Subject: Robot arm with vacuum frame for our sewing cells

Hello,

We rent template-sewing cells to garment and upholstery factories. Each cell needs a six-axis robot arm with a vacuum frame that lifts a template off a table, swings it to the sewing machine and lays it down. We expect to take 1,000 a year.

The arm must carry 10 kg, frame included, at a reach of 1.5 m to the wrist centre. Templates weigh up to 5 kg. A half turn with a template at full reach may take 1.5 s, and it should come back to a spot within ±0.2 mm. The frame has to pass between our machines, so keep it within 620 × 550 mm. Arm and frame together may weigh 180 kg, because our crews move them between sites.

Cells run two shifts in lint and oil mist, so the wrist should reach IP54. If air or power fails, the template must not drop. Our customers are hard on machines. When somebody drives one of the three large joints past its range at full speed, we want to replace cheap parts on site, not a housing. A fitter must also be able to change any motor without pulling the main cabling out of the arm.

Our stands have four M16 bolts on a 270 mm square. The tool face must be ISO 9409-1-50-4-M6, so that other grippers fit. The cell has 220 V AC and air at 5 bar. The control cabinet is a separate order and stands beside the arm. The arm must suit a cell built to ISO 10218.

We are aiming for a works cost of €7,000 for arm and frame, without the cabinet.

Regards,
Fleet engineering

## Design

## What full reach asks of the shoulder

The worst case at rest is the arm stretched level with 10 kg on it. With estimated masses, the moment about J2 is 9.81 × (21 kg × 0.30 m + 15 × 0.70 + 9 × 0.98 + 3 × 1.35 + 10 × 1.44) = 432 N m. The template hangs below the cups, which adds about 6 N m. Two shifts mean that the motor must hold this within its continuous rating.

For the half turn, the stretched arm has about 70 kg m² about J1. The other hard case is a crash past the end of J1, J2 or J3.

## Layout: options at the brief's limits

| Choice | Taken | Rejected, and why |
|---|---|---|
| Elbow drive | In the elbow | In the turret, with a parallel link: takes 7 kg off the elbow, or 45 N m, which J2 doesn't need, and adds a rod and pivots that wear |
| Shoulder | Arm on one side, on the reducer's own bearings | Fork round the shoulder: needs a second bearing and blocks the end where the J2 motor comes out |
| J1 motor | Beside the axis, through a spur stage | On the axis: closes the cable way, and 31.54 to 1 alone gives only 131 N m |
| J5 motor | Across the fork, 144 mm behind the axis, with a belt | On the axis: stands out over 160 mm from the middle, against 91 mm |
| Castings beyond the shoulder | Aluminium | Iron: upper arm and elbow alone would raise 438 N m to about 565, and J2 gives 504 |

The links are 220 mm out to J2, 660 mm to J3, then 605 mm along and 150 mm across to J5. Stretched, that is 220 + 660 + √(605² + 150²) = 1,503 mm.

## Six axes, need against drive

Ratings are motor torque × ratio × efficiency (0.85 cycloidal, 0.75 strain wave), capped by the reducer.

| Axis | Ratio | Need, N m | Rated / peak, N m |
|---|---|---|---|
| J1 | 111.8 | 840, for 12 rad/s² | 466 / 1,225 |
| J2 | 121 | 438 at rest | 504 / 1,500 |
| J3 | 121 | 140 at rest | 245 / 612 |
| J4 | 75 | 23 with the wrist bent | 36 / 98 |
| J5 | 80 | 23 at rest | 29 / 56 |
| J6 | 50 | 11, for 90° in 0.5 s | 12 / 34 |

J1 and J2 use the same type of 1.5 kW motor, J4 and J5 the same type of 200 W motor, and J5 and J6 the same size of reducer. This serves the cost aim and shortens the fleet's list of spares.

J4's crossed-roller bearing allows a tilting moment of 258 N m. The loaded forearm takes about 110 at rest and about 240 at J1's 12 rad/s². That leaves little for J2 and J3, so the controller must limit their ramps under load.

## Crashes that end in a cheap part

- **J1:** 385 J meets a soft 20 mm pin in a polyurethane sleeve, 190 mm from the axis. The pin bends at an estimated 25 to 40 kN and is driven out through a 9 mm hole. The estimated 250 MPa or more round its seat would split grey iron, so the base is ductile iron.
- **J2 and J3:** a steel sector on the reducer's case runs in a track in the upper arm. At each end it meets a mild steel tube, which folds. At J2, 19 kN at 84 mm radius less 432 N m of weight leaves about 1,170 N m. The 232 J then fold the tube by 17 mm of a possible 27. That holds only with the motor cut off: its peak of 1,500 N m would fold the tube flat, as J3's 612 would against about 440.

The stops stand 2.5 to 2.7° beyond the range. J4 to J6 have none.

## Cables through the joints

Power, encoder and air lines rise through a 38 mm tube in J1. Those for elbow, wrist and frame cross shoulder and elbow in an outside conduit, and those for wrist and frame go on through J4's hollow reducer. The cables bear 360° of twist a metre. J1 asks 165° over 0.73 m, or 226. J4 is the tightest: 180° over 0.55 m, or 327.

The harness parts at sockets under the elbow's rear cover. The J4 motor comes out to the rear while both halves of the harness stay in place. J6's own leads plug in behind a side cover of the wrist.

## Holding the template

Six cups of 40 mm at 0.6 bar hold 6 × 75 = 450 N. Each of two ejectors serves three cups spread over the frame, so one circuit alone still holds 225 N against a template's 49 N at rest. Non-return valves keep the vacuum when air fails, and the release valves are shut without current. Leakage ends that in time, and the half turn drags the template sideways at √((12 × 1.5)² + (3.32² × 1.5)²) = 24.4 m/s². At a friction of 0.5 this asks for 49 + 5 × 24.4/0.5 = 293 N, more than one circuit holds. Oil can halve the friction, which asks for 537 N, more than all six cups hold. The frame needs spring-closed catches that hold the template, sideways too, without vacuum, within the 0.6 kg left. Air must open them on the release valves' signal, as the frame's lead has no core to spare, and table and machine must leave them room under the template's edge.

The tray is 2.28 mm sheet with a 43 mm rim. A 4.76 mm hub plate stiffens it under the flange.

## Pieces, materials and processes at 1,000 a year

This volume pays for patterns and simple moulds. Steel dies for castings of this size would load the €7,000.

| Pieces | Material | Process | What it asks of the shape |
|---|---|---|---|
| Base, turret | Ductile iron | Sand cast, machined, painted | 7 mm walls, 1.2° draft |
| Upper arm, elbow, forearm, tilt body | A356 | Sand cast, machined, painted | 6 to 7 mm walls, openings for cores |
| Hood, caps, rear cover | ABS | Injection moulded | 3 mm walls, screw wells open to the side |
| J1 gears | 16MnCr5 | Hobbed, case-hardened, ground | Run-out for the hob |
| J1 cable tube, J4 drive tube, spigot, flanges, J4 ring, tool spacer, J6 motor adapter | C45 or 6061 | Turned | Seats about one axis |
| Crush tubes, J4 cable sleeve | Mild steel, 6061 | Sawn | Stock tube sizes |
| Stop sectors, J1 stop block | C45 | Milled | Sunk screw heads |
| Side covers, plates, brackets, stop dogs, tray | 5052, 6061, S235, DC01, C45 | Laser cut, some bent or milled | Stock thicknesses |

Motors, reducers, bearings, belts, seals, connectors and vacuum parts are bought.

Six M14 bolts hold the upper arm at J2 and six M10 at J3. Steel plates spread their load on the aluminium. At J1 to J3 the pilot centres the link, and a dowel in a slot only sets its angle.

## Assembly and service

1. Bolt the J1 reducer into the base and the turret to it from below, then draw in the harness and close the base.
2. Fit the J1 motor, then the J2 reducer, sector and motor.
3. Bolt on the upper arm with its stops.
4. Build elbow and forearm on the bench and add them in turn, with sealant in the wrist's joints and at the forearm's root.
5. Plug in the harness, grease, set the zeros, plug the hole of J5's zero pin, close the covers and fit the frame.

The J1 motor comes out under the hood, those of J2 and J3 behind their caps. These two take the arm's brakes with them, so upper arm and elbow must first hang in slings from a hoist, which also carries them when J2 or J3 is unbolted. J4 to J6 lose their brakes with their motors or belts, so the frame comes off first. Two battery cells hold the encoder counts, so one can be changed at a time. An encoder that has been unplugged must be set anew at its joint's zero mark. When J6's motor has been out, its adapter gets fresh sealant.

## Check against the brief

| Target | Verdict |
|---|---|
| 10 kg at 1.5 m | Met: 1,503 mm; every axis holds it within its rating |
| Template of 5 kg | To be weighed with the catches; without them the frame leaves 55 N, or 5.6 kg, on estimated mass |
| Half turn in 1.5 s | Met by calculation: 3.14/3.32 + 3.32/12 = 1.2 s; if the weighed forearm proves too heavy for J4's bearing at 12 rad/s², 8 still give 1.4 s at about 180 N m |
| ±0.2 mm | To be tested; play in the spur stage alone is 0.16 mm in all at the wrist; the reducers' lost motion must be added from their data sheets, and if the sum exceeds 0.4 mm, the arm must always near the spot from the same side |
| Frame within 620 × 550 mm | Met: 556 × 488 mm over screw heads; the catches may stand out 31 mm on each side |
| 180 kg | Met: about 154 kg |
| Two shifts | Holding torques met; motor heat to be tested; the reducers' life must be worked out from the cell's cycle |
| Wrist IP54 | To be tested; the side covers have gaskets, the body's joints have sealant, and a rubber plug closes the 4 mm hole for the zero pin, which would let oil mist into the belt's bay |
| Template held on failure | Missed until the frame has its catches; the valves keep the vacuum without air or power, but leakage ends it in time |
| Crash costs cheap parts | To be tested at J2 and J3 with the motor cut off, where the folding forces come from a handbook formula; missed at J4's bearing: at J1 a stiff arm would stop at 25 kN × 0.19 m/70 kg m² = 68 rad/s², where 12 already ask 240 of its 258 N m. J1's stop and brake together must bring it to rest over at least 3.32²/(2 × 12) = 0.46 rad, or 26°, taken from its range at each end, with its motor cut off where they begin, as its peak of 1,225 N m would beat the 840 that 12 rad/s² allows; J2's stop brakes at 1,170 × 3.02²/(2 × 232) = 23 rad/s² and J3's at (9,000 × 0.064 − 140) × 3.89²/(2 × 86) = 38, which overloads this bearing too, so both need longer, softer tubes and the same cut-off |
| Motor change without pulling the main cabling | Met: J4's motor unplugs at the elbow's sockets, J6's in the wrist, the others at the motor itself |
| Stand, tool face | Met: 270 mm square; threads, pilot and pin of ISO 9409-1-50-4-M6 |
| 220 V, 5 bar | Met: all motors are wound for 220 V; the ejectors give 0.85 bar of vacuum at 5 bar, and 0.6 is needed |
| ISO 10218 | To be tested with the cell; every motor has a spring-applied brake |
| €7,000 | Not costed, which must be done before release; shared drives, sand castings and flat laser parts serve it |

I accept three weak spots: limited ramps at J4, little reserve in its cable twist and no hard stops in the wrist. A fourth stays open: the crush tubes at J2 and J3 can be changed only with the arm unbolted at that joint, and the fleet's engineers must say whether their crews can bring a hoist. I don't accept the load on J4's bearing in a crash at full reach.

The model that follows has neither the catches nor the softer stops with their cut-off yet. Both hold up its release.

design.py (build123d, millimetres) builds the pieces and their assembly, and ends with product, the parts list, where each made piece names the folder of its shop programs. Its other words: bodies: what moves as one, the first standing still; joins: how the copies of a body hold; joints: a tree, each at 0 in the pose drawn; stops: copies that meet at the end of a range; couples: gears, screws, belts and cables; cables: drawn only; order: each copy with the way it comes from, and how far; show: about six seconds of the product at work; stands: false if it is held, hung or bolted down; mounted: what a wall, door or bench holds; carries: the load of its use; yearly: how many are made in a year; spec: the ratings, loads, sizes and flows of such a product; drives: what moves each axis; tools: tool points with their payload. Part 1 of 6:

FILE: design.py
"""Six-axis handling robot, 10 kg, 1.5 m reach, with a vacuum frame for sewing templates.

Every link is drawn in its own frame: X forward, Y to the robot's left, Z up when the
upper arm stands upright and the forearm lies level.
"""
import functools
import math
from dataclasses import dataclass, replace

from build123d import *


# ---------------------------------------------------------------- axes
SHOULDER_X, SHOULDER_Z = 220, 460  # J2 from the J1 axis and above the mounting face
ARM_LENGTH = 660  # J2 to J3
ELBOW_OFFSET = 150  # J3 to the J4 line
FOREARM_LENGTH = 605  # J3 to J5, along the J4 line
FLANGE_X = 142  # J5 to the tool face
POSE = {"J1": -150, "J2": 33, "J3": 12, "J4": 0, "J5": 45, "J6": 24}  # J2, J3 and J5 count forward and down
RANGE = {"J1": (-165, 165), "J2": (-70, 95), "J3": (-75, 85), "J4": (-180, 180), "J5": (-115, 115), "J6": (-360, 360)}

TURRET = Rot(0, 0, -90)
BASE = TURRET * Rot(0, 0, -POSE["J1"])
ARM = TURRET * Pos(SHOULDER_X, 0, SHOULDER_Z) * Rot(0, POSE["J2"], 0)
ELBOW = ARM * Pos(0, 0, ARM_LENGTH) * Rot(0, POSE["J3"], 0)
FOREARM = ELBOW * Pos(FOREARM_LENGTH, 0, ELBOW_OFFSET) * Rot(POSE["J4"], 0, 0)
WRIST = FOREARM * Rot(0, POSE["J5"], 0)
TOOL = WRIST * Pos(FLANGE_X, 0, 0) * Rot(0, -90, 0) * Rot(0, 0, POSE["J6"])  # Z points back into the wrist

# ---------------------------------------------------------------- shop standards
DRAFT = 1.2  # degrees on cast faces
MOULD_DRAFT = 1.5  # degrees on moulded covers
COVER_WALL = 3
GATE_FLAT = 2.8  # height of the upright flat on the rim of a cap or cover, at which its gate is trimmed
LEAD_IN = 0.6  # chamfer at the mouth of a seat
PLAY = 0.04  # a pilot is so much under its seat
TIGHT, SLIDING = 0.015, 0.02  # bearing seats: the ring that turns against its load is pressed (k5, M6) against a shoulder, the other floats
THIN, SHEET, PLATE, SLAB = 2.28, 3.04, 4.76, 9.53  # stock thicknesses
PITCH = {3: 0.5, 4: 0.7, 5: 0.8, 6: 1, 8: 1.25, 10: 1.5, 12: 1.75, 14: 2}
CLEAR = {3: 3.4, 4: 4.5, 5: 5.5, 6: 6.6, 8: 9, 10: 11, 12: 13.5, 14: 15.5}
CAP_HEAD = {3: (5.5, 2.5), 4: (7, 3), 5: (8.5, 4), 6: (10, 5), 8: (13, 6), 10: (16, 8), 12: (18, 10), 14: (21, 12)}  # ISO 4762: head, key
BUTTON_HEAD = {3: (5.7, 1.65, 2), 4: (7.6, 2.2, 2.5), 5: (9.5, 2.75, 3), 6: (10.5, 3.3, 4)}  # ISO 7380: head, height, key
LOCK_NUT = {4: (7, 3.2, 5), 6: (10, 5.2, 7)}  # ISO 10511: across flats, hexagon, height
WASHER = {4: (9, 4.3, 0.8), 6: (12, 6.4, 1.6)}  # ISO 7089: outside, hole, thickness
LOCK_WASHER = {4: (7, 4.1, 1.2), 10: (16, 10.2, 2.5), 14: (21.1, 14.2, 3)}  # DIN 7980
SEALING_RING = (14, 10.2, 1)  # DIN 7603 M10
MAIN_DOWEL, WRIST_DOWEL, TOOL_DOWEL = (10, 24), (4, 10), (6, 16)  # ISO 2338; half of each is pressed in, half enters the next piece
J2_STOP_DOWEL, J3_STOP_DOWEL = (10, 28), (8, 24)  # ISO 8734, hardened
DOWEL_FIT = 0.02  # a reamed hole is so much under a pin that it holds, and over one that it lets in
DOWEL_TRAVEL = 0.6  # at J1 to J3 the pilot centres the link and the dowel only clocks it, in a slot that is so much longer than wide
EDGE_BREAK = 0.3  # the programs take so much off the open edges of machined faces; it isn't drawn
BRACKET_T, BRACKET_BEND = 1.9, 2
UP = (Align.CENTER, Align.CENTER, Align.MIN)
DOWN = (Align.CENTER, Align.CENTER, Align.MAX)
CENTRE = ((0, 0),)


def sin(degrees):
    return math.sin(math.radians(degrees))


def cos(degrees):
    return math.cos(math.radians(degrees))


def lean(height, draft=DRAFT):
    """What a drafted wall of that height loses."""
    return height * math.tan(math.radians(draft))


def top(z, x=0, y=0):
    return Plane((x, y, z), (1, 0, 0), (0, 0, 1))


def under(z, x=0, y=0):
    return Plane((x, y, z), (1, 0, 0), (0, 0, -1))


def right(y, x=0, z=0):
    return Plane((x, y, z), (1, 0, 0), (0, -1, 0))


def left(y, x=0, z=0):
    return Plane((x, y, z), (1, 0, 0), (0, 1, 0))


def front(x, y=0, z=0):
    return Plane((x, y, z), (0, 1, 0), (1, 0, 0))


def back(x, y=0, z=0):
    return Plane((x, y, z), (0, -1, 0), (-1, 0, 0))


def radial(face, radius, angle):
    """The plane that looks outward from the axis of a face."""
    return Plane(face.location * Rot(0, 0, angle) * Pos(radius, 0, 0) * Rot(0, 90, 0))


def ring(circle, count, start=0):
    """Spots evenly spaced on a bolt circle of that diameter."""
    return tuple((circle / 2 * cos(start + 360 * k / count), circle / 2 * sin(start + 360 * k / count)) for k in range(count))


def corners(across, along, at=(0, 0)):
    return tuple((at[0] + a * across / 2, at[1] + b * along / 2) for a, b in ((1, 1), (-1, 1), (-1, -1), (1, -1)))


def pair(across, v=0):
    return ((-across / 2, v), (across / 2, v))


def flipped(spots):
    """The same spots, seen from the face that lies against theirs."""
    return tuple((u, -v) for u, v in spots)


def symmetric(half):
    """An outline from its corners (u, v, radius) to the right of the middle."""
    return [*half, *((-u, v, r) for u, v, r in reversed(half))]


@dataclass(frozen=True)
class Holes:
    """Holes sunk into a face. kind: "flat" (counterbore), "drilled" (through), "tapped" or "reamed" (blind), "tapped through" or "reamed through"."""
    face: Plane
    spots: tuple
    d: float
    depth: float
    kind: str = "drilled"
    fine: float = 0  # pitch of a fine thread

    @property
    def pitch(self):
        return self.fine or PITCH[self.d]

    @property
    def core(self):
        """Tap drill."""
        return round(self.d - self.pitch + 0.001, 1)

    @property
    def drill_depth(self):
        return self.depth + 2 * self.pitch

    def places(self, lift=0):
        return [self.face.location * Pos(u, v, lift) for u, v in self.spots]

    def threads(self):
        return [{"male": False, "d": self.d, "pitch": self.pitch, "from": list(p.position), "to": list(q.position)}
                for p, q in zip(self.places(), self.places(-self.depth))]


def tapped(face, spots, size, depth):
    return Holes(face, spots, size, depth, "tapped")


def tapped_through(face, spots, size, depth, fine=0):
    return Holes(face, spots, size, depth, "tapped through", fine)


def clear(face, spots, size, depth):
    return Holes(face, spots, CLEAR[size], depth)


def dowel_seat(face, spots, dowel):
    """The hole that a dowel is pressed into."""
    return Holes(face, spots, dowel[0] - DOWEL_FIT, dowel[1] / 2 + 1, "reamed")


def dowel_hole(face, spots, dowel, through=0):
    """The hole that its free half enters; through: the thickness of a wall that it passes."""
    return Holes(face, spots, dowel[0] + DOWEL_FIT, through or dowel[1] / 2 + 1, "reamed through" if through else "reamed")


def dowel_slot(hole, inset=0):
    """The outline of a dowel's hole, drawn out along the radius of its joint."""
    (u, v), = hole.spots
    return stadium(-DOWEL_TRAVEL / 2, DOWEL_TRAVEL / 2, hole.d / 2 - inset).moved(Location((u, v), math.degrees(math.atan2(v, u))))


def grease_way(face, spots, d, length):
    """A plug's thread M10 x 1, and the passage behind it."""
    return Holes(face, spots, 10, 11, "tapped", 1), Holes(face, spots, d, length)


@dataclass(frozen=True)
class Notch:
    """A zero notch, milled into a face along its X: from the centre of its round end out into the open."""
    face: Plane
    start: float
    end: float
    width: float
    depth: float


@dataclass(frozen=True)
class Bore:
    """A stepped bore in a face: (diameter, depth) from the mouth inward; a third figure is the lead-in of a seat."""
    face: Plane
    steps: tuple

    def profile(self):
        points, level = [(0, 0)], 0
        for d, depth, *lead in self.steps:
            points += [(d / 2 + lead[0], -level), (d / 2, -level - lead[0])] if lead else [(d / 2, -level)]
            points.append((d / 2, -depth))
            level = depth
        return points + [(0, -level)]


def turn(profile, face=Plane.XY, mode=Mode.ADD):
    """Revolves a profile of (radius, height) about the normal of a face."""
    with BuildSketch(Plane(face.origin, face.x_dir, -face.y_dir)) as half:
        Polygon(*profile, align=None)
    revolve(half.sketch, Axis(face.origin, face.z_dir), mode=mode)


def bore(*bores):
    for one in bores:
        turn(one.profile(), one.face, Mode.SUBTRACT)


def drill(*patterns):
    tools = []
    for holes in patterns:
        profile = [(0, 0), (holes.d / 2, 0), (holes.d / 2, -holes.depth), (0, -holes.depth)]
        if holes.kind == "tapped":  # the tap drill runs on below the thread and ends in its point
            profile[3:] = [(holes.core / 2, -holes.depth), (holes.core / 2, -holes.drill_depth), (0, -holes.drill_depth - 0.18 * holes.core)]
        with BuildPart(mode=Mode.PRIVATE) as tool:
            turn(profile)
        tools += [place * tool.part.solid() for place in holes.places()]
    add(tools, mode=Mode.SUBTRACT)


def outline(points, radius=0):
    """A flat polygon with its corners rounded: one radius, or a third figure at a corner."""
    with BuildSketch(mode=Mode.PRIVATE) as sketch:
        flat = [p[:2] for p in points]
        clockwise = sum(a[0] * b[1] - a[1] * b[0] for a, b in zip(flat, flat[1:] + flat[:1])) < 0
        Polygon(*(flat[::-1] if clockwise else flat), align=None)
        for p in points:
            if r := (p[2] if len(p) > 2 else radius):
                fillet(sketch.vertices().sort_by_distance((p[0], p[1], 0))[0], r)
    return sketch.sketch


def oblong(across, along, radius, at=(0, 0)):
    return outline(corners(across, along, at), radius)


def stadium(u0, u1, radius, v=0):
    """A slot between two centres."""
    with BuildSketch(mode=Mode.PRIVATE) as sketch:
        with Locations(((u0 + u1) / 2, v)):
            SlotCenterToCenter(abs(u1 - u0), 2 * radius)
    return sketch.sketch


def hull(r0, at, r1):
    """The outline round a circle at the origin and a second one at (0, at)."""
    slope = math.degrees(math.asin((r0 - r1) / abs(at)))
    way = math.copysign(1, at)
    a, b = (r0 * cos(slope), way * r0 * sin(slope)), (r1 * cos(slope), at + way * r1 * sin(slope))
    with BuildSketch(mode=Mode.PRIVATE) as sketch:
        with BuildLine():
            ThreePointArc((-a[0], a[1]), (0, -way * r0), a)
            Line(a, b)
            ThreePointArc(b, (0, at + way * r1), (-b[0], b[1]))
            Line((-b[0], b[1]), (-a[0], a[1]))
        make_face()
    return sketch.sketch


def pad(sketch, face, height, draft=0, mode=Mode.ADD):
    """Extrudes a flat sketch from a face; a negative height goes into it."""
    for one in (face * sketch).faces():
        if height * one.normal_at().dot(face.z_dir) < 0:
            one = -one
        extrude(one, amount=abs(height), taper=draft, mode=mode)


def notch(one):
    pad(stadium(one.start, one.end, one.width / 2), one.face, -one.depth, mode=Mode.SUBTRACT)


def blend(link, radius, where=lambda centre: True):
    """Rounds the inside corners that the last feature has made."""
    fillet([edge for edge in link.edges(Select.NEW) if where(edge.center())], radius)


def spool(outside, inside):
    """The profile of a turned piece from two lists of (diameter, z), both in rising z."""
    return [(d / 2, z) for d, z in (*outside, *reversed(inside))]


# ---------------------------------------------------------------- bought drives, all
@dataclass(frozen=True)
class Motor:
    """AC servo motor with holding brake and absolute encoder. Its flange seats on z = 0 and its shaft points up."""
    name: str
    frame: float
    corner: float  # diameter over the corners
    flange: float
    lengths: tuple  # stator, brake, encoder
    pilot: tuple  # diameter, height
    circle: float
    screw: int
    shaft: tuple  # diameter, length
    key: tuple  # width, height over the shaft, length
    torque: tuple  # rated, peak
    grams: tuple  # stator, rotor, brake, encoder
    end_screw: int = 0

    @property
    def length(self):
        return sum(self.lengths)

    @property
    def spots(self):
        return ring(self.circle, 4, 45)

    @property
    def end_tap(self):
        return Holes(top(self.shaft[1]), CENTRE, self.end_screw, 2 * self.end_screw + 4, "tapped through")

    def socket(self, which):
        """Mouth and direction of the power (0) or encoder (1) socket; on the 60 frame, of the angled plug on it; on the 40 frame, of its flying lead."""
        if self.frame < 60:
            return (-(self.frame + LEAD_D) / 2, (1, -1)[which] * LEAD_D / 2, LEAD_OUTLET[0] - self.lengths[0]), (0, 0, -1)
        if self.frame >= 80:
            return (self.frame / 2 + 7, (-9, 9)[which], -self.lengths[0] - self.lengths[1] / 2 + 10), (0, 0, 1)
        return ((-8, 8)[which], PLUG_NOSE, -self.length - SOCKET_H - PLUG_H / 2), (0, 1, 0)


SOCKET_H, PLUG_H, PLUG_NOSE = 4, 11, 13
LEAD_D, LEAD_OUTLET = 4, (6, 14, 12, 5)  # flying leads; their outlet: from the brake, length, width, height
# The motors that reach into a grease room (J1 to J3, J6) are ordered with an oil seal and an end-tapped shaft.
BIG_MOTOR = Motor("AC servo motor 100 frame, 1.5 kW, 220 V, 4.9 N m at 3000 rpm, 5000 rpm at most, 24 V brake, 17-bit absolute encoder", 100, 133, 12,
                  (110, 38, 27), (95, 5), 115, 8, (16, 42), (5, 2, 25), (4.9, 14.7), (3300, 1200, 900, 200), 6)
ELBOW_MOTOR = Motor("AC servo motor 80 frame, 750 W, 220 V, 2.39 N m at 3000 rpm, 5000 rpm at most, 24 V brake, 17-bit absolute encoder", 80, 104, 8,
                    (85, 33, 22), (70, 4), 90, 5, (16, 35), (5, 2, 22), (2.39, 7.2), (1650, 600, 500, 150), 6)
WRIST_MOTOR = Motor("AC servo motor 60 frame, 200 W, 220 V, 0.64 N m at 3000 rpm, 6000 rpm at most, 24 V brake, 17-bit absolute encoder", 60, 79, 6.5,
                    (55, 27, 18), (50, 3), 70, 4, (11, 30), (4, 1.5, 18), (0.64, 1.91), (650, 220, 330, 100))
FLANGE_MOTOR = Motor("AC servo motor 40 frame, 100 W, 220 V, 0.32 N m at 3000 rpm, 6000 rpm at most, 24 V brake, 17-bit absolute encoder, "
                     "torsion leads of 0.45 m", 40, 53, 6,
                     (54, 26, 16), (30, 3), 45, 3, (8, 25), (3, 1.2, 14), (0.32, 0.95), (280, 90, 130, 50), 3)


@dataclass(frozen=True)
class Cycloidal:
    """Two-stage cycloidal reducer with its own main bearings. Its case seats on z = 0 and its output faces up."""
    name: str
    ratio: float
    flange: tuple  # diameter, thickness
    body: tuple  # diameter, length below the seat, height above it
    output: tuple  # diameter, height of its face
    circle: float
    screw: int
    bolts: tuple  # middle and outer bolt of each group of three: x, x, y
    bolt: int
    motor: Motor
    motor_seat: float  # below the seat
    torque: tuple
    grams: tuple  # case, output, input gear
    pin: tuple  # the case is ordered with two reamed holes for these, between its first three screws

    @property
    def bolt_spots(self):
        middle, x, y = self.bolts
        return tuple((side * u, v) for side in (1, -1) for u, v in ((x, y), (middle, 0), (x, -y)))

    @property
    def taps(self):
        return Holes(top(self.output[1]), self.bolt_spots, self.bolt, 24, "tapped through")

    @property
    def dowel(self):
        return dowel_seat(top(self.output[1]), OUTPUT_DOWEL_SPOT, MAIN_DOWEL)

    @property
    def pin_seats(self):
        return dowel_seat(top(self.flange[1]), ring(self.circle, CASE_SCREWS, 180 / CASE_SCREWS)[:2], self.pin)


J2_GEAR = Cycloidal("cycloidal reducer size 60, 121 to 1, 600 N m", 121, (186, 22), (150, 22, 42), (136, 48), 169, 8, (45, 42, 29), 14, BIG_MOTOR, 42,
                    (600, 1500), (3300, 4200, 250), J2_STOP_DOWEL)
J3_GEAR = Cycloidal("cycloidal reducer size 25, 121 to 1, 245 N m", 121, (142, 20), (112, 18, 38), (104, 44), 128, 6, (35, 30, 21), 10, ELBOW_MOTOR,
                    35, (245, 612), (1750, 2150, 200), J3_STOP_DOWEL)
CASE_SCREWS = 12
INPUT_GEAR_D, INPUT_TIP_D, INPUT_TEETH = 28, 21, 12  # the input gear of both
INPUT_GEAR_END = 34  # above the seat
GREASE_PORT, OUTPUT_DOWEL_SPOT = (0, -36), ((0, 36),)  # in both outputs
CORD = 2  # O-ring cord; it is squeezed to CORD_GAP in a groove CORD_GROOVE wide
CORD_GAP, CORD_GROOVE = 1.6, 2.8
FACE_CORD, FACE_CORD_SPOTS = 24, (*CENTRE, GREASE_PORT)  # an O-ring round each opening in an output's face keeps the grease from the bolt holes
EFFICIENCY = {"cycloidal": 0.85, "strain wave": 0.75}

J1_GEAR = "cycloidal reducer size 50, hollow, 31.54 to 1, 490 N m"
J1_RATIO = 31.54  # input to carrier, seen from the carrier
J1_SEAT_Z, J1_FLANGE_D, J1_FLANGE_T = 140, 222, 24
J1_CASE_D, J1_CASE_Z = 180, (124, 190)
J1_CARRIER_D, J1_CARRIER_Z = 160, (118, 195)
J1_HUB_D, J1_HUB_BORE, J1_HUB_Z = 80, 52, (165, 197)
J1_CASE_SPOTS = ring(204, 8, 22.5)
J1_CIRCLE = 140
J1_BOLT_SPOTS = ring(J1_CIRCLE, 9, -140)[:8]
J1_DOWEL = dowel_seat(top(J1_CARRIER_Z[1]), ring(J1_CIRCLE, 1, -40), MAIN_DOWEL)
J1_GREASE_PORT = Holes(top(J1_CARRIER_Z[1]), ring(J1_CIRCLE, 1, 40), 6, 65)  # opens under the cycloid discs
J1_BOLT_SEAT = 130  # floor of the carrier's counterbores
J1_HUB_TAPS = Holes(top(J1_HUB_Z[1]), ring(69, 6), 4, 12, "tapped through")
J1_TUBE_TAPS = Holes(under(J1_CARRIER_Z[0]), ring(59, 4, 45), 4, 8, "tapped through")

J4_GEAR = "strain wave reducer, hollow unit 25 with flanged input, 50 to 1, 39 N m, tilting moment 258 N m, bore 29"
J4_RATIO = 50
J4_FLANGE_D, J4_FLANGE_T, J4_BODY_D, J4_DEPTH, J4_TOP = 115, 9, 90, 27.5, 17
J4_OUT_D, J4_OUT_Z, J4_SHAFT_D, J4_BORE, J4_IN_D, J4_IN_Z = 76, 21, 35, 29, 62, -34
J4_CASE_SPOTS = ring(102, 12, 15)
J4_OUT_TAPS = Holes(top(J4_OUT_Z), ring(57, 12, 15), 4, 9, "tapped through")
J4_DOWEL = dowel_seat(J4_OUT_TAPS.face, ring(57, 1, -90), WRIST_DOWEL)
J4_IN_TAPS = Holes(under(J4_IN_Z), ring(52, 4, 45), 4, 6, "tapped through")

# One cup unit serves J5 and J6. Its flange seats on z = 0 and its output faces down.
J5_RATIO, J6_RATIO = 80, 50
J5_GEAR = "strain wave reducer, cup unit 17 with input shaft, 80 to 1, 29 N m"
J6_GEAR = "strain wave reducer, cup unit 17, 50 to 1, 21 N m"
CUP_FLANGE_D, CUP_FLANGE_T, CUP_BODY_D, CUP_DEPTH, CUP_OUT_D, CUP_OUT_Z = 79, 10, 63, 11.5, 50, 20
CUP_WAVE_D, CUP_SHAFT_D, CUP_SHAFT_END = 36, 11, 31
CUP_CASE_SPOTS = ring(71, 8, 22.5)
CUP_OUT_TAPS = Holes(under(-CUP_OUT_Z), ring(41, 8, 22.5), 4, 10, "tapped through")
CUP_DOWEL = dowel_seat(CUP_OUT_TAPS.face, ring(41, 1, 180), WRIST_DOWEL)
CUP_FLOOR, WAVE_END = -9, -8.9  # of the cup, and of the wave generator's hub
J6_PORT = tapped_through(CUP_OUT_TAPS.face, CENTRE, 10, CUP_OUT_Z + CUP_FLOOR, 1)  # for the shaft's end screw, and for grease
J6_CORD, J6_CORD_RECESS = (31, 1), (33.2, 0.8)  # O-rings on both faces of the J6 motor's adapter

BELT_PITCH, BELT_WIDTH, BELT_BACK, BELT_LAND = 3, 9, 0.8, 0.38  # HTD 3M
BELT_TOOTH = ((0.35, 1.1), (0.62, 0.9), (0.8, 0.5), (0.9, 0))  # half a tooth: along the belt, below the land
MOTOR_TEETH, J4_TEETH = 32, 48
J4_BELT_TEETH, J5_BELT_TEETH = 79, 128
J4_CENTRES, J5_CENTRES = 58, 144
MOTOR_SLIDE = 4  # travel of the motors in their tensioning slots
PULLEY_HUB, PULLEY_FLANGE, PULLEY_FACE = 7, 1.2, 10.3  # only the motors' pulleys have flanges, so a belt slides onto the driven one from the side
PULLEY_LENGTH = PULLEY_HUB + 2 * PULLEY_FLANGE + PULLEY_FACE
PULLEY_MID = PULLEY_HUB + PULLEY_FLANGE + PULLEY_FACE / 2
BIG_BEARING, SMALL_BEARING = (45, 58, 7), (40, 52, 7)  # 6809 and 6808

# ---------------------------------------------------------------- harness
AIR_D, VACUUM_D, SIGNAL_D = 6, 4, 4  # tubes, and the vacuum frame's lead in the middle of the bundle
INNER_LAY, OUTER_LAY = 6.3, 13.2  # radii of the bundle's two layers; the wrist's lines lie inside
MOTOR_LINES = (  # J1 to J6: the link that they leave the bundle in; angle in the bundle and diameter of the power and of the encoder cable
    ("turret", (135, 8), (90, 5)), ("turret", (45, 8), (0, 5)), ("elbow", (180, 7), (225, 5)), ("elbow", (315, 5), (270, 4.5)),
    ("forearm", (270, 5), (90, 4.5)), ("forearm", (330, LEAD_D), (150, LEAD_D)))
AIR_LINES = ("forearm", (30, AIR_D), (210, AIR_D))
CONDUIT_LAY = 240  # degrees that the bundle is stranded through in the conduit, so that the elbow's lines arrive at the rear
GRIP_L, GRIP_SQUEEZE, NECK_SQUEEZE = 12, 3, 2  # rubber inserts in the glands at both ends of the conduit, and in the forearm's cored neck
# The harness parts under the elbow's rear cover and in the wrist's right bay. Its plugs pass the J4 sleeve, pulley and guard one after the other.
CONNECTOR, CONNECTOR_PITCH = (7.5, 13), 11  # section of socket and plug; from one to the next
CONNECTOR_Z = (-11, 6, 15)  # from the panel's near face: the socket's tail, its mouth, the plug's tail
CONNECTOR_EAR, CONNECTOR_PLAY = 1.5, 0.2
UNION_D, UNION_HEX, UNION_Z = 12, 14, (-13, 11)  # air unions in the elbow: thread, across flats, both mouths
TIE = (4.8, 1.3)  # cable tie: width, thickness


@dataclass(frozen=True)
class Clip:
    """P-clip. Its leg lies on z = 0, the cables run along Y, and the screw stands on +X."""
    bore: float
    width: float
    wall: float
    leg: float
    reach: float  # from the cables to the screw
    hole: float

    @property
    def high(self):
        return self.bore / 2 + self.wall


BASE_CLIP, HARNESS_CLIP, BAY_CLIP = Clip(35, 15, 2.8, 2, 29, 6.4), Clip(19, 10, 1.3, 2.6, 18, 4.4), Clip(8, 10, 1.2, 2.4, 12, 4.4)

# ---------------------------------------------------------------- base
FOOT, FOOT_T, FOOT_CORNER = 342, 20, 30
ANCHORS = Holes(top(FOOT_T), corners(270, 270), 18, FOOT_T)  # four M16 bolts on a 270 square
ANCHOR_SEATS = Holes(top(FOOT_T + 1), ANCHORS.spots, 34, 2.6, "flat")
BASE_R, BASE_WALL, BASE_BAND = 167, 7, 183
BASE_TOP = 224  # the rim is faced with the reducer's seat, 3.5 under the turret's disc, which may lie 1.5 lower as cast
SHELF_T = 17  # carries the J1 reducer
BOX_X, BOX_WIDTH, BOX_TOP = -218, 220, 155  # connector box
BOX_Z = 86
BOX_WINDOW = (172, 100)
BASE_OPENING = 260
LOCATING_HOLES = Holes(top(FOOT_T), corners(200, 316), 8, FOOT_T)  # for dowels in the stand
FLOOR_RECESS = Bore(under(0), ((294, 7),))
FLOOR_TAPS = tapped_through(under(7), ring(277, 4, 45), 5, FOOT_T - 7)
J1_SEAT = Bore(top(J1_SEAT_Z), ((J1_CASE_D, SHELF_T, LEAD_IN),))
J1_SEAT_D = 228
J1_CASE_TAPS = tapped_through(top(J1_SEAT_Z), J1_CASE_SPOTS, 10, SHELF_T)
PLUG_PLATE = (204, 130)
PLUG_PLATE_TAPS = tapped(back(BOX_X, 0, BOX_Z), corners(190, 116), 5, 10)
PANEL_FACE = right(-BOX_WIDTH / 2 - 3, -182, BOX_Z)  # battery panel, behind the anchor's head and washer
PANEL, PANEL_WINDOW = (60, 126), (50, 104)
PANEL_TAPS = tapped(PANEL_FACE, corners(36, 114), 4, 8)
# J1 stop: a soft steel pin in a polyurethane sleeve. At full speed, reach and load (385 J) it bends at under 40 kN, and is then changed.
# The base is ductile iron, EN-GJS-500-7 like the turret, so that the pin's seat outlasts the pin.
STOP_R = 190  # from the axis
STOP_BOSS_D, STOP_BOSS_TOP, STOP_PAD = 46, 160, (70, 124)  # the pad under the roof: width, underside
STOP_PIN, BUFFER_D, BUFFER_H, BUFFER_SQUEEZE = (20, 65), 45, 35, 0.4
STOP_SEAT = Holes(top(STOP_BOSS_TOP, -STOP_R), CENTRE, STOP_PIN[0] - DOWEL_FIT, STOP_PIN[1] - BUFFER_H + 1, "reamed")
STOP_KNOCKOUT = Holes(STOP_SEAT.face, CENTRE, 9, STOP_BOSS_TOP - STOP_PAD[1])  # to drive a bent pin out
KEY_NOTCH, TICK = 4.8, 2.4  # widths of the zero notches: at J1 a stepped key goes into both, those of the wrist are read by eye
BASE_NOTCH = Notch(top(BASE_TOP).rotated((0, 0, 180)), 160.5, 166, KEY_NOTCH, 12)
BASE_EARTH_TAP = tapped(under(J1_SEAT_Z - SHELF_T - 3, -102), CENTRE, 4, 8)  # on a bare boss under the shelf
TWIST_LOOP_R, BASE_CLIP_ANGLE = 95, 120  # the harness lies in a loop on the floor plate, from its clip to the J1 tube
HEAVY_PLUG_Z = (26, -26)  # power and encoder sockets on the plate, size 16B
HEAVY_PLUG_U = -22
HEAVY_PLUG_CUT, HEAVY_PLUG_HOLES = (86, 35), (103, 32)
AIR_PORTS, EARTH_SPOT = ((66, 30), (66, 0)), (66, -32)
AIR_PORT_D = 14
BOARD, BOARD_AT, BOARD_T, BOARD_CORNER, STANDOFF = (46, 38), (0, 31), 1.6, 2, 5
BOARD_SPOTS = corners(39, 31)
CELL_D, CELL_L, CELL_V = 14.5, 50, -19  # size AA
CELL_CLAMP_SPOTS = pair(41, CELL_V)
CELL_PAD, CELL_GAP = 3, 2  # foam under the clamp's roof and lips, and the gap that it is squeezed into
CELL_CLAMP, CELL_LIP = (48, CELL_D + CELL_GAP, 14), (9, 13)  # across, high, along the cells; the lips at their ends: width, depth
CELL_ROOM = CELL_D + 0.4  # half the width between its walls
CELL_PLUGS, ENCODER_PLUG = pair(16, -11), (0, 11)  # on the board
SERVICE_LOOP_R, SERVICE_LOOP_AT = 36, (-22, -4, 28)  # slack in the encoders' battery lead, so that the panel comes out still plugged in

# ---------------------------------------------------------------- turret
DISC_R, DISC_Z = 176, (228, 244)
HUB_R, HUB_NECK, HUB_Z = 108, 82, 180  # reaches down round the J1 reducer
BODY_HALF, BODY_BACK, BODY_WALL = 87, -158, 7
SLOPE_ANGLE, SLOPE_X, SLOPE_Z = 43, -116, 291
SLOPE = Plane((SLOPE_X, 0, SLOPE_Z), (cos(SLOPE_ANGLE), 0, sin(SLOPE_ANGLE)), (-sin(SLOPE_ANGLE), 0, cos(SLOPE_ANGLE)))
HOOD_LENGTH = 303
HOOD_CREST = ((35, 100), (74, 108), (140, 98), (203, 79), (252, 61), (301, 38))  # along the slope, above it
HOOD_TAPS = tapped(SLOPE, tuple((u, v) for u in (29, 219) for v in (-79, 79)), 5, 9)
HATCH = (-140, 78, 70)  # opening under the hood: from, to, half its width
BARREL_R, BARREL_END, BARREL_MOUTH = 107, 130, 87
FEED_RIBS, FEED_RIB = (0, 90), (16, 90)  # in the barrel, to feed the cap's seat as it freezes: angles; width, radius of their crest
J2_SEAT_Y = -90
J2_FACE = right(J2_SEAT_Y, SHOULDER_X, SHOULDER_Z)
J2_MOTOR_FACE = left(J2_SEAT_Y + J2_GEAR.motor_seat, SHOULDER_X, SHOULDER_Z)
SECTOR_SCREWS = 3  # the first case screws of J2 and J3 also hold a stop sector
SECTOR_LEAD = 180 / CASE_SCREWS * (SECTOR_SCREWS - 1)  # from the first of them to the sector's middle
J2_CLOCK = 270 - sum(RANGE["J2"]) / 2 - SECTOR_LEAD  # the sector lies opposite the middle of the range
J2_SEAT = Bore(J2_FACE, ((J2_GEAR.body[0], J2_GEAR.body[1] + 2, LEAD_IN),))
J2_CASE_TAPS = tapped(J2_FACE, ring(J2_GEAR.circle, CASE_SCREWS, J2_CLOCK), 8, 21)
J2_CAP_TAPS = tapped(left(BARREL_END, SHOULDER_X, SHOULDER_Z), ring(191, 4, 45), 5, 9)
J2_CAP, CAP_DRAFT = (103, 38, 12), 6  # radius, height, edge radius; of both caps
J1_MOTOR_FACE = top(252, -75)
J1_DECK = (-136, 64, 58)  # machined floor round the motor: from, to, half its width
J1_GEAR_ROOM = Bore(under(HUB_Z), ((200, 10, LEAD_IN), (192, 12), (J1_CARRIER_D, 15, LEAD_IN), (124, 49), (62, 57, LEAD_IN), (47, 72)))
J1_BOLT_TAPS = tapped(under(J1_CARRIER_Z[1]), J1_BOLT_SPOTS, 8, 18)
J1_DOWEL_HOLE = dowel_hole(J1_BOLT_TAPS.face, flipped(J1_DOWEL.spots), MAIN_DOWEL)
# Grease goes in through the carrier, rises through the reducer and the spur stage and leaves by a hose on the outlet
J1_INLET = grease_way(top(J1_MOTOR_FACE.origin.Z), J1_GREASE_PORT.spots, J1_GREASE_PORT.d, J1_MOTOR_FACE.origin.Z - J1_CARRIER_Z[1])
J1_OUTLET = tapped_through(top(J1_MOTOR_FACE.origin.Z), ((44, -22),), 10, 23, 1)
J2_OUTLET = grease_way(radial(right(-60, SHOULDER_X, SHOULDER_Z), BARREL_R - 1, J2_CLOCK + 75), CENTRE, 6, 60)  # under the barrel
BRACKET_FACE = top(J1_MOTOR_FACE.origin.Z, 8, 47).rotated((0, 0, 180))  # carries the clip of the J1 and J2 cables
BRACKET_TAPS = tapped(BRACKET_FACE, pair(20), 5, 10)
BRACKET_HEEL, BRACKET_LEG = 14, (36, 66)  # outer face of its leg; the leg's width and height
GLAND_D, GLAND_T, GLAND_BORE = 98, 6, 48  # conduit flange
GLAND_SPOTS = ring(86, 4)
TURRET_GLAND = right(-136, 38, 300)
TURRET_GLAND_TAPS = tapped(TURRET_GLAND, GLAND_SPOTS, 4, 9)
LUG = (166, 212, 108)  # carries the J1 stop block: from, to, width
STOP_BLOCK, STOP_FLANGE = (36, 36, 46), (104, 22)  # its stem: along X, across, high; its flange: across, thick
STOP_BLOCK_TAPS = tapped_through(under(DISC_Z[0] - 2, STOP_R), ((0, -36), (0, 36)), 12, 22)
TAB = (-205, 24)  # zero tab of J1: its tip and width
TAB_NOTCH = Notch(under(DISC_Z[0] + 2).rotated((0, 0, 180)), DISC_R + 5, 5 - TAB[0], KEY_NOTCH, 16)
LIFT_TAPS = tuple(tapped_through(top(z), ((x, y), (x, -y)), 10, z - DISC_Z[0]) for x, y, z in ((-34, 160, 244), (102, 130, 244.5)))  # for transport brackets
MARK, MARK_FLAT = (11, 26), 20  # zero mark, and the width of its seat
MARK_SPOTS = ((0, -8), (0, 8))
TURRET_MARK = front(SHOULDER_X + BARREL_R, J2_SEAT_Y + MARK_FLAT / 2, SHOULDER_Z)
MARK_PAD = (40, 48)  # raised under it: along the barrel, round it

MODULE, PINION_TEETH, WHEEL_TEETH = 1.5, 22, 78  # J1 spur stage
PINION_Z, PINION_HUB = (7, 27, 44), 28  # along the motor's shaft: hub, teeth, end
WHEEL_Z, WHEEL_BORE, BACKLASH = (12, 26), 48, 0.1  # above the reducer's input hub
GRIND = 0.15  # left on hardened seats
TUBE_D, TUBE_BORE, TUBE_FLANGE = 45, 38, (69, 5)  # J1 cable tube
TUBE_TOP = 256


def motor_seat(face, motor, depth, *beyond):
    """O-ring recess and pilot for a motor that closes a grease room."""
    return Bore(face, ((motor.pilot[0] + 2 * CORD_GAP, CORD_GROOVE), (motor.pilot[0], depth, LEAD_IN / 2), *beyond))


J1_MOTOR_SEAT = motor_seat(J1_MOTOR_FACE, BIG_MOTOR, 8, (40, 62))
J1_MOTOR_TAPS = tapped(J1_MOTOR_FACE, BIG_MOTOR.spots, 8, 15)
J2_MOTOR_SEAT = motor_seat(J2_MOTOR_FACE, BIG_MOTOR, 18)
J2_MOTOR_TAPS = tapped(J2_MOTOR_FACE, BIG_MOTOR.spots, 8, 11)

# ---------------------------------------------------------------- upper arm
ARM_R, ARM_WAIST, ARM_WALL = (110, 82), 62, 7  # at J2 and J3; half its width at the waist
OUTER_BOW, INNER_BOW = (-282, 315, 890), (-188, 350, 535)  # apex Y, apex Z, radius
ARM_CROWN = 700
ARM_EDGE = (18, 14)  # outer and inner edge radius
J3_SEAT_Y = -97
SEAM = 2  # between the arm's skirts and their housings
ARM_J2, ARM_J3 = right(J2_SEAT_Y - SEAM), right(J3_SEAT_Y - SEAM, 0, ARM_LENGTH)
J2_POCKET = Bore(left(J2_SEAT_Y - SEAM), ((194, 32), (J2_GEAR.body[0] + 3, 42), (J2_GEAR.output[0], J2_GEAR.output[1] - SEAM, LEAD_IN)))
J3_POCKET = Bore(left(J3_SEAT_Y - SEAM, 0, ARM_LENGTH), ((148, 28), (J3_GEAR.body[0] + 3, 38), (J3_GEAR.output[0], J3_GEAR.output[1] - SEAM, LEAD_IN)))
GREASE_POCKET = (20, 7)  # in the arm, over the reducers' grease ports
ARM_WEB = 26  # under the joint bolts
J2_FLOOR = right(J2_SEAT_Y - J2_GEAR.output[1] - ARM_WEB)
J3_FLOOR = right(J3_SEAT_Y - J3_GEAR.output[1] - ARM_WEB, 0, ARM_LENGTH)
J2_RECESS, J3_RECESS = (85, 83, 42), (62, -68, 35)  # radius, centre of the tip, its radius
ARM_ROOM_Z, ARM_THROAT = (112, 572), (82, 32)  # the throats open it to both recesses: width, length
BOLT_PLATE = {14: (28, PLATE), 10: (21, SHEET)}  # width, thickness
OVERTRAVEL, BUFFER_ANGLE, TRACK_END = 2.5, 39, 19  # degrees: past the range; from the lug's middle to where a buffer is tangent, and to its dog's screw
SECTOR_FLOOR, SECTOR_PLAY, DOG_PLAY, BUFFER_PLAY = 10, 1.5, 0.3, 1.4  # under its screws' heads; room to the track's walls
DOG_SCREW = 6  # only keeps a dog in its place
SECTOR_PIN_PLAY = 0.07  # of its two dowels in a sector, for the scatter of their distance in the bought case


@dataclass(frozen=True)
class Stop:
    """Hard stop. A steel sector, pinned to the reducer's case, runs in a track in the arm's pocket; a cast lug parts the two ends of the track.

    In each end a steel dog leans on the lug and holds the buffer, a tube of annealed mild steel. In a crash the tube folds at an even force,
    by two thirds of its free length at most, and is then changed with its dog. At full speed, reach and load, rotor included and brake open:
      J2: 232 J and 432 N m of weight fold it by 17 of 27 mm at 19 kN;  J3: 86 J and 140 N m by 13 of 21 mm at 9 kN.
    The first fold takes 25 and 13 kN: 60 and 50 MPa on the lug, 280 and 230 MPa of shear in the more loaded pin, and half the torque
    at which the reducer's case would slip."""
    joint: str
    gear: Cycloidal
    pocket: Bore
    angle: float  # of the lug in its pocket
    depth: float  # of the track
    tube: tuple  # diameter, wall, length, depth in the dog
    nose: float  # from where the buffer is tangent to its free end
    sector_t: float
    dog_t: float

    @property
    def radii(self):
        return self.gear.body[0] / 2, self.pocket.steps[0][0] / 2 - 0.2

    @property
    def floor(self):
        """The track's floor; X points at the lug."""
        return Plane(self.pocket.face.location * Pos(0, 0, -self.depth) * Rot(0, 0, self.angle))

    @property
    def dog_taps(self):
        return tapped(self.floor, (*ring(sum(self.radii), 1, TRACK_END), *ring(sum(self.radii), 1, -TRACK_END)), DOG_SCREW, 2 * DOG_SCREW + 1)

    @property
    def dog_bolt(self):
        return clear(top(self.dog_t), ring(sum(self.radii), 1, TRACK_END - BUFFER_ANGLE), DOG_SCREW, self.dog_t)

    @property
    def socket(self):
        """The buffer's seat in a dog, which is drawn about the joint's axis with the buffer along Y."""
        d, _, length, sunk_in = self.tube
        return Holes(left(self.nose - length + sunk_in, self.radii[0] + BUFFER_PLAY + d / 2, self.dog_t / 2), CENTRE, round(d + 0.1, 1), sunk_in, "flat")


J2_STOP = Stop("J2", J2_GEAR, J2_POCKET, -90, 53, (15.875, 1.5, 47, 6), 26, 31.5, 19.05)
J3_STOP = Stop("J3", J3_GEAR, J3_POCKET, 90, 45, (12.7, 1, 37, 5), 21, 25.5, 15.88)
ARM_DOWEL_HOLES = tuple(dowel_hole(pocket.face.offset(-pocket.steps[-1][1]), flipped(OUTPUT_DOWEL_SPOT), MAIN_DOWEL) for pocket in (J2_POCKET, J3_POCKET))
ARM_PADS, ARM_PAD = (175, 508), (38, 22, 3)  # places; centres, radius and height
ARM_PAD_SEATS = (-272, -262)
CLAMP_Z, CLAMP_Y, CLAMP_SEAT = (140, 545), (-252, -238), (-261, -248)  # conduit clamps, their faces, their screws' seats
CLAMP = (76, 48, 12.7)  # across, high, thick
CLAMP_SCREWS = 60
CONDUIT_D, CONDUIT_SQUEEZE = 42, 1
ARM_MARKS = (front(ARM_R[0] - 3, -101), front(ARM_R[1] - 3, -108, ARM_LENGTH))

# ---------------------------------------------------------------- elbow
CASE_X, CASE_HALF, CASE_HIGH, CASE_CHAMFER, CASE_WALL = (-102, 112), 68, 70, 12, 7
NOSE_R, NOSE_X = 64, 72
NECK_HALF = 58
NECK = ((-101, 84), (-56, 36), (-30, -30), (62, -22), (104, 88))
J3_BARREL = (82, 72, 138, 61)  # radius in the middle and at the end, Y of the end, radius of its mouth
J3_TAPER = 66  # the barrel narrows from this Y on
J3_FACE = right(J3_SEAT_Y)
J3_MOTOR_FACE = left(J3_SEAT_Y + J3_GEAR.motor_seat)
J3_CLOCK = 90 + sum(RANGE["J3"]) / 2 - SECTOR_LEAD
J3_SEAT = Bore(J3_FACE, ((J3_GEAR.body[0], J3_GEAR.body[1] + 2, LEAD_IN),))
J3_CASE_TAPS = tapped(J3_FACE, ring(J3_GEAR.circle, CASE_SCREWS, J3_CLOCK), 6, 18)
J3_MOTOR_SEAT = motor_seat(J3_MOTOR_FACE, ELBOW_MOTOR, 15)
J3_MOTOR_TAPS = tapped(J3_MOTOR_FACE, ELBOW_MOTOR.spots, 5, 10)
J3_OUTLET = grease_way(radial(right(-73), J3_BARREL[0] - 1, J3_CLOCK + 105), CENTRE, 5, 48)  # at the back of the barrel
J3_CAP_TAPS = tapped(left(J3_BARREL[2]), ring(133, 4, 45), 4, 8)
J3_CAP = (71.5, 18, 7)
RIBS, RIB = (-57, 18), (22, 116, 7)  # pads for valves on top: places; width, length, height
RIB_TAPS = tapped(top(ELBOW_OFFSET + CASE_HIGH + RIB[2]), tuple((x, y) for x in RIBS for y in (-50, 50)), 5, 7)
ELBOW_GLAND = right(J3_SEAT_Y, 0, ELBOW_OFFSET + 4)
ELBOW_GLAND_TAPS = tapped(ELBOW_GLAND, GLAND_SPOTS, 4, 9)
J4_FACE = front(CASE_X[1], 0, ELBOW_OFFSET)
J4_SEAT_X, J4_WALL = 95, 14
J4_SEAT = Bore(J4_FACE, ((J4_FLANGE_D + 1, CASE_X[1] - J4_SEAT_X), (J4_BODY_D, CASE_X[1] - J4_SEAT_X + J4_WALL, LEAD_IN)))
J4_CASE_TAPS = tapped_through(front(J4_SEAT_X, 0, ELBOW_OFFSET), J4_CASE_SPOTS, 4, J4_WALL)
REAR_FACE = back(CASE_X[0], 0, ELBOW_OFFSET)
REAR_OPENING, REAR_WALL = (57, 62, 17), 13  # half its width and height, corner; the wall that it passes
REAR_TAPS = tapped(REAR_FACE, corners(108, 112), 4, 8)
REAR_COVER_H, REAR_COVER_DRAFT = 24, 3
MOTOR_NOTCH = (71, 91)  # in the rear opening's sill, so that the J4 motor draws straight out: width, floor below the axis
BRIDGE_FACE = back(-54, 0, ELBOW_OFFSET)  # J4 bearing plate
BRIDGE_TAPS = tapped_through(BRIDGE_FACE, corners(96, 52, (0, -18)), 6, 12)
BRIDGE = ((14, 33, 10), (31, 17, 0), (55, 17, 4), (55, -10, 3), (42, -10, 5), (42, -28, 5), (55, -28, 3), (55, -45, 4),
          (40, -60, 4))  # half its outline; the J4 motor's pigtails pass a notch in its side
J4_PLATE = ((40, 30.5, 3), (40, 1, 3), (30.5, -3, 0), (30.5, -30.5, 3))  # half the J4 motor plate, about the motor's axis
J4_PLATE_SPOTS = corners(70, 19, (0, 16.5))
GUARD = ((26, 19, 12), (26, -6, 0), (35, -11, 3), (35, -25, 3), (26, -30, 0), (26, -58, 10), (14, -77, 6))  # half the J4 belt guard
GUARD_SPOTS, GUARD_POST, CLIP_POST = pair(58, -18), (7, 18), 15  # its posts: across flats, length; the length of a third, under the harness clip
GROMMET = (25, 19, 31, 2)  # hole, bore, flange, thickness of panel and flanges
# The socket bridge spans the top of the rear opening, clear of all that comes out with the J4 motor; only its two screws show.
SOCKET_BRIDGE_FACE = back(-74, 0, ELBOW_OFFSET)
SOCKET_BRIDGE_V, SOCKET_BRIDGE_U = (20, 41, 60), (32, 39)  # its ears' lower and upper edge, and its top; where its lower and its upper edge turn
SOCKET_BRIDGE_EAR, SOCKET_BRIDGE_SCREW = 27, (-95.5, 31)  # length of an ear; X of its screw, and height above the J4 axis
SHELF = (36, 35, 76)  # keeps the lines off the drive tube: width, underside above the J4 axis, length
SOCKET_BRIDGE_BOLTS = tuple(clear(side(way * CASE_HALF, SOCKET_BRIDGE_SCREW[0], ELBOW_OFFSET + SOCKET_BRIDGE_SCREW[1]), CENTRE, 3, CASE_HALF - REAR_OPENING[0])
                            for side, way in ((right, -1), (left, 1)))
SOCKET_ROW = tuple((CONNECTOR_PITCH * k, 50) for k in range(-3, 2))
ELBOW_SOCKETS = {"J4": ((34, 33), (45, 33)), "J5": (SOCKET_ROW[4], SOCKET_ROW[1]), "J6": (SOCKET_ROW[0], SOCKET_ROW[3]), "signal": (SOCKET_ROW[2],)}
ELBOW_SOCKET_SPOTS, UNION_SPOTS = sum(ELBOW_SOCKETS.values(), ()), ((-42, 31), (26, 50))
SERVICE_ANGLE = math.degrees(math.atan2(NECK[0][1] - NECK[1][1], NECK[1][0] - NECK[0][0]))
SERVICE = Plane((-83, 0, 62), (0, -1, 0), (-sin(SERVICE_ANGLE), 0, -cos(SERVICE_ANGLE)))  # plate under the rear cover, over the motor's notch
SERVICE_PLATE, SERVICE_TONGUE, SERVICE_SILL = (88, 42), 5.5, -15  # its tongue reaches into the notch, up to the rear cover's rim
SERVICE_TAPS = tapped(SERVICE, corners(79, 30), 3, 5)
POINTER_NOTCH = Notch(top(ELBOW_OFFSET + CASE_HIGH + 3), 99, CASE_X[1] + 2, TICK, 4)
ELBOW_MARK = front(J3_BARREL[0] - 4.5, -88)

RING_D, RING_X, RING_SPIGOT = 124, (113, 137), (80, 3)  # black ring on the J4 output
SLEEVE_D, SLEEVE_WALL, SLEEVE_END = 25.4, 1.6, -78.5  # J4 cable sleeve; it ends at the guard's grommet
DRIVE_TUBE_D, DRIVE_TUBE_SEAT, DRIVE_TUBE_BORE, DRIVE_TUBE_FLANGE = 43, SMALL_BEARING[0], 28, 6
J4_BELT_X, J4_PULLEY_HUB, J4_PULLEY_PILOT, J4_PULLEY_WELL = -70.5, 1.6, 3, 3.2
J4_PULLEY_X, J4_PULLEY_L = J4_BELT_X + PULLEY_FACE / 2 + J4_PULLEY_HUB, J4_PULLEY_HUB + PULLEY_FACE
DRIVE_TUBE_L = J4_SEAT_X + J4_IN_Z - J4_PULLEY_X + J4_PULLEY_PILOT
DRIVE_TUBE_SHOULDER = BRIDGE_FACE.origin.X - SLAB + SMALL_BEARING[2] - J4_SEAT_X - J4_IN_Z
DRIVE_TUBE_TAPS = tapped(under(-DRIVE_TUBE_L), ring(34, 4, 45), 3, 9)

# ---------------------------------------------------------------- forearm and wrist
ROOT_X = RING_X[1] - FOREARM_LENGTH
ROOT_R = 61
FLARE = ((61, 14), (54, 30), (44, 62), (37, 100), (34.5, 140))  # radius, distance from the root
FOREARM_R, FOREARM_WALL = 34, 6

COLLAR_R, COLLAR_X = 39, -228
ROOT_BOLTS = clear(front(ROOT_X + 19), ring(106, 6), 6, 19)
SCALLOP_D, SCALLOP_STOCK = 15, 2
ROOT_POCKET = (19, 7, 46.5)  # a milled seat for each washer: width, length, radius of its floor
ROOT_SEAT = Bore(back(ROOT_X), ((RING_SPIGOT[0], 5, LEAD_IN),))
ROOT_DOWEL_HOLE = dowel_hole(ROOT_SEAT.face, ring(106, 1, -90), WRIST_DOWEL)
NECK_GRIP_X, NECK_LEDGE = COLLAR_X - 8, 4  # the harness grip lies against a cast ledge
SIGNAL_TAP = tapped_through(left(COLLAR_R - 1, COLLAR_X + 14), CENTRE, 10, 10, 1)  # socket of the frame's lead, on the left of the collar
SIGNAL_SEAT = Holes(SIGNAL_TAP.face.offset(3), CENTRE, 16, 3, "flat")
FORK_R, FORK_HALF, FORK_GAP, FORK_BACK = 54, 85, 41, -88
BAY_R, BAY_FLOOR = 41.5, 52  # belt and cable bays under the side covers
FORK_STOCK, CHEEK_END, CHEEK_CORNER = 3, -86, 9.5  # the cheeks' inner faces are milled as far back as the tilt body swings
MOTOR_WINDOW, WINDOW_STOCK = (-110, 32, 8), 2  # its front edge, half its height, corner radius; milled, and 1.5 clear of the motor over its whole slide
CHEEK_BORES = tuple(Bore(side(way * BAY_FLOOR), ((CUP_BODY_D, BAY_FLOOR - FORK_GAP, LEAD_IN),)) for side, way in ((left, 1), (right, -1)))
J5_CASE_TAPS = tapped_through(left(BAY_FLOOR), CUP_CASE_SPOTS, 4, BAY_FLOOR - FORK_GAP)
SPIGOT_TAPS = tapped_through(right(-BAY_FLOOR), CUP_CASE_SPOTS[::2], 4, BAY_FLOOR - FORK_GAP)
J5_PLATE_SPOTS = corners(30, 71, (27, 0))  # J5 motor plate, about the motor's axis
J5_PLATE_TAPS = tapped_through(left(BAY_FLOOR, -J5_CENTRES), J5_PLATE_SPOTS, 4, 10)
SIDE_COVER_R = 50
SIDE_COVER_SPOTS = tuple((x, z) for x in (-J5_CENTRES - 15, -J5_CENTRES / 2, 15) for z in ((-43.5, 43.5) if x != -J5_CENTRES / 2 else (-46, 46)))
SIDE_COVER_TAPS = (tapped(left(FORK_HALF), SIDE_COVER_SPOTS, 3, 7), tapped(right(-FORK_HALF), SIDE_COVER_SPOTS, 3, 7))
GASKET_T, GASKET_GAP = 1.5, 1.2  # under the side covers: as cut, and squeezed
BAY_CLIP_X, BAY_BRACKET_HEEL, BAY_BRACKET_LEG, BAY_SOCKET_H = -61, 47, (36, 26), 15  # the bracket of the J6 motor's sockets and clip
BAY_TAPS = tapped(Plane(right(-BAY_FLOOR, BAY_CLIP_X).location * Rot(0, 0, 90)), pair(2 * BAY_CLIP.reach), 4, 7.5)
BAY_LOOP_R, BAY_BEND = 34, 24  # the J6 motor's leads: their loop round the J5 axis, and their bends into the spigot
AIR_PAD = (-181, 32, 54, 55)  # place, length, width, top
AIR_TAPS = tapped_through(top(AIR_PAD[3], AIR_PAD[0]), ((0, -13), (0, 13)), AIR_PORT_D, 34, 1)
TILT_R, TILT_HALF, TILT_END, TILT_END_R, TILT_FLAT_R = 53, 39.5, 115, 44, 85
TILT_ROWS = ((0, 106, 14), (55, 102, 24), (96, 88.4, 43.5))  # X, height, corner radius
TILT_ROOM_HALF, J5_PAD = 28, (52, 27)  # the pad inside, under the J5 bolt ring: diameter, its machined face
J5_RING = (50, 30, 1.9)
J5_OUT_SEAT = Bore(left(TILT_HALF), ((CUP_OUT_D, TILT_HALF - BAY_FLOOR + CUP_OUT_Z, LEAD_IN),))
J5_OUT_BOLTS = clear(right(J5_PAD[1]), CUP_OUT_TAPS.spots, 4, BAY_FLOOR - CUP_OUT_Z - J5_PAD[1])
J5_DOWEL_HOLE = dowel_hole(left(BAY_FLOOR - CUP_OUT_Z), CUP_DOWEL.spots, WRIST_DOWEL, J5_OUT_BOLTS.depth)
J5_ZERO_SPOT = ((-44.5, 0),)  # at zero a 4 mm pin goes through the floor of the belt's bay into the tilt body
J5_ZERO_HOLES = dowel_hole(left(BAY_FLOOR), J5_ZERO_SPOT, WRIST_DOWEL, BAY_FLOOR - FORK_GAP), dowel_hole(left(TILT_HALF), J5_ZERO_SPOT, WRIST_DOWEL)
ZERO_PLUG = (7, 2, 9, 0.2)  # keeps oil mist out of the first hole when the pin is drawn: head, its height, length of the stem, squeeze
J5_BEARING_SEAT = Bore(right(-TILT_HALF), ((BIG_BEARING[1] - TIGHT, 8, LEAD_IN), (54, TILT_HALF - TILT_ROOM_HALF)))
J6_SEAT_X, J6_ADAPTER_T = 91, 8
J6_SEAT = Bore(front(TILT_END), ((CUP_FLANGE_D, TILT_END - J6_SEAT_X, LEAD_IN),))
J6_CASE_TAPS = tapped(front(J6_SEAT_X), CUP_CASE_SPOTS, 4, 9)
SPIGOT_T, SPIGOT_BORE = 6, 32
SPIGOT_PLAY, SPIGOT_FLOAT = 0.3, 0.5  # its bearing centres it before its screws are tightened, and floats along it
FLANGE_D, FLANGE_SKIRT = 82, 26
FLANGE_TAPS = tapped(under(0), ring(50, 4, 45), 6, 9)  # ISO 9409-1-50-4-M6
FLANGE_PILOT, DOWEL_SPOT = (31.5, 6), ((25, 0),)
J6_NOTCHES = (Notch(front(TILT_END).rotated((90, 0, 0)), TILT_END_R - 0.3, TILT_END_R + 3, TICK, 6),  # in the nose, and in the flange's skirt
              Notch(top(FLANGE_SKIRT), FLANGE_D / 2 - 0.3, FLANGE_D / 2 + 3, TICK, 6))

# ---------------------------------------------------------------- vacuum frame
SPACER_D, SPACER_H, SPACER_SPIGOT = 76, 26, 6
FRAME_DOWEL_SPOT, FRAME_SCREW_SPOTS = ring(50, 1, 180), ring(50, 2, 90)  # pin and screws that keep the spacer on the frame
TRAY, TRAY_H, TRAY_T, TRAY_BEND = (552, 488), 43, THIN, 3
TRAY_TAB = 45  # corner tabs
TRAY_SCREWS = (16, 33)  # from each corner
HUB_PLATE, HUB_PLATE_SPOTS = (240, 150), corners(210, 120)  # stiffens the tray under the flange
HOLDER_SPOTS = tuple((x, y) for x in (-245, 195) for y in (-220, 0, 220))
HOLDER_D = 12
EJECTOR_SPOTS = ((-190, -105), (70, -125))
EJECTOR, EJECTOR_SCREWS, EJECTOR_VALVE = (56, 22, 16), 14, (40, 12)


# ================================================================ castings
@functools.cache
def base_outside():
    with BuildPart() as base:
        pad(oblong(FOOT, FOOT, FOOT_CORNER), top(0), FOOT_T, DRAFT)
        band = BASE_R - lean(BASE_BAND)
        turn([(0, 0), (BASE_R + 3, 0), (BASE_R + 3, FOOT_T), (BASE_R - 0.5, FOOT_T + 4), (band, BASE_BAND), (band - 1.5, BASE_BAND + 2),
              (band - 2.4, BASE_TOP), (0, BASE_TOP)])
        with BuildPart():  # connector box
            pad(oblong(120, BOX_WIDTH + 4, 10, (BOX_X + 62, 0)), top(0), BOX_TOP, DRAFT)
        pad(oblong(20, PLUG_PLATE[0] + 2, 2, (BOX_X + 10, 0)), top(0), BOX_Z + PLUG_PLATE[1] / 2 + 1)  # seat of the plug plate
        pad(oblong(PANEL[0] + 2, 16, 2, (PANEL_FACE.origin.X, PANEL_FACE.origin.Y + 8)), top(0), BOX_Z + PANEL[1] / 2 + 1)
        turn([(0, 0), (STOP_BOSS_D / 2 + 0.5, 0), (STOP_BOSS_D / 2, STOP_BOSS_TOP - BOX_TOP + 2), (0, STOP_BOSS_TOP - BOX_TOP + 2)],
             top(BOX_TOP - 2, -STOP_R))
    return base.part
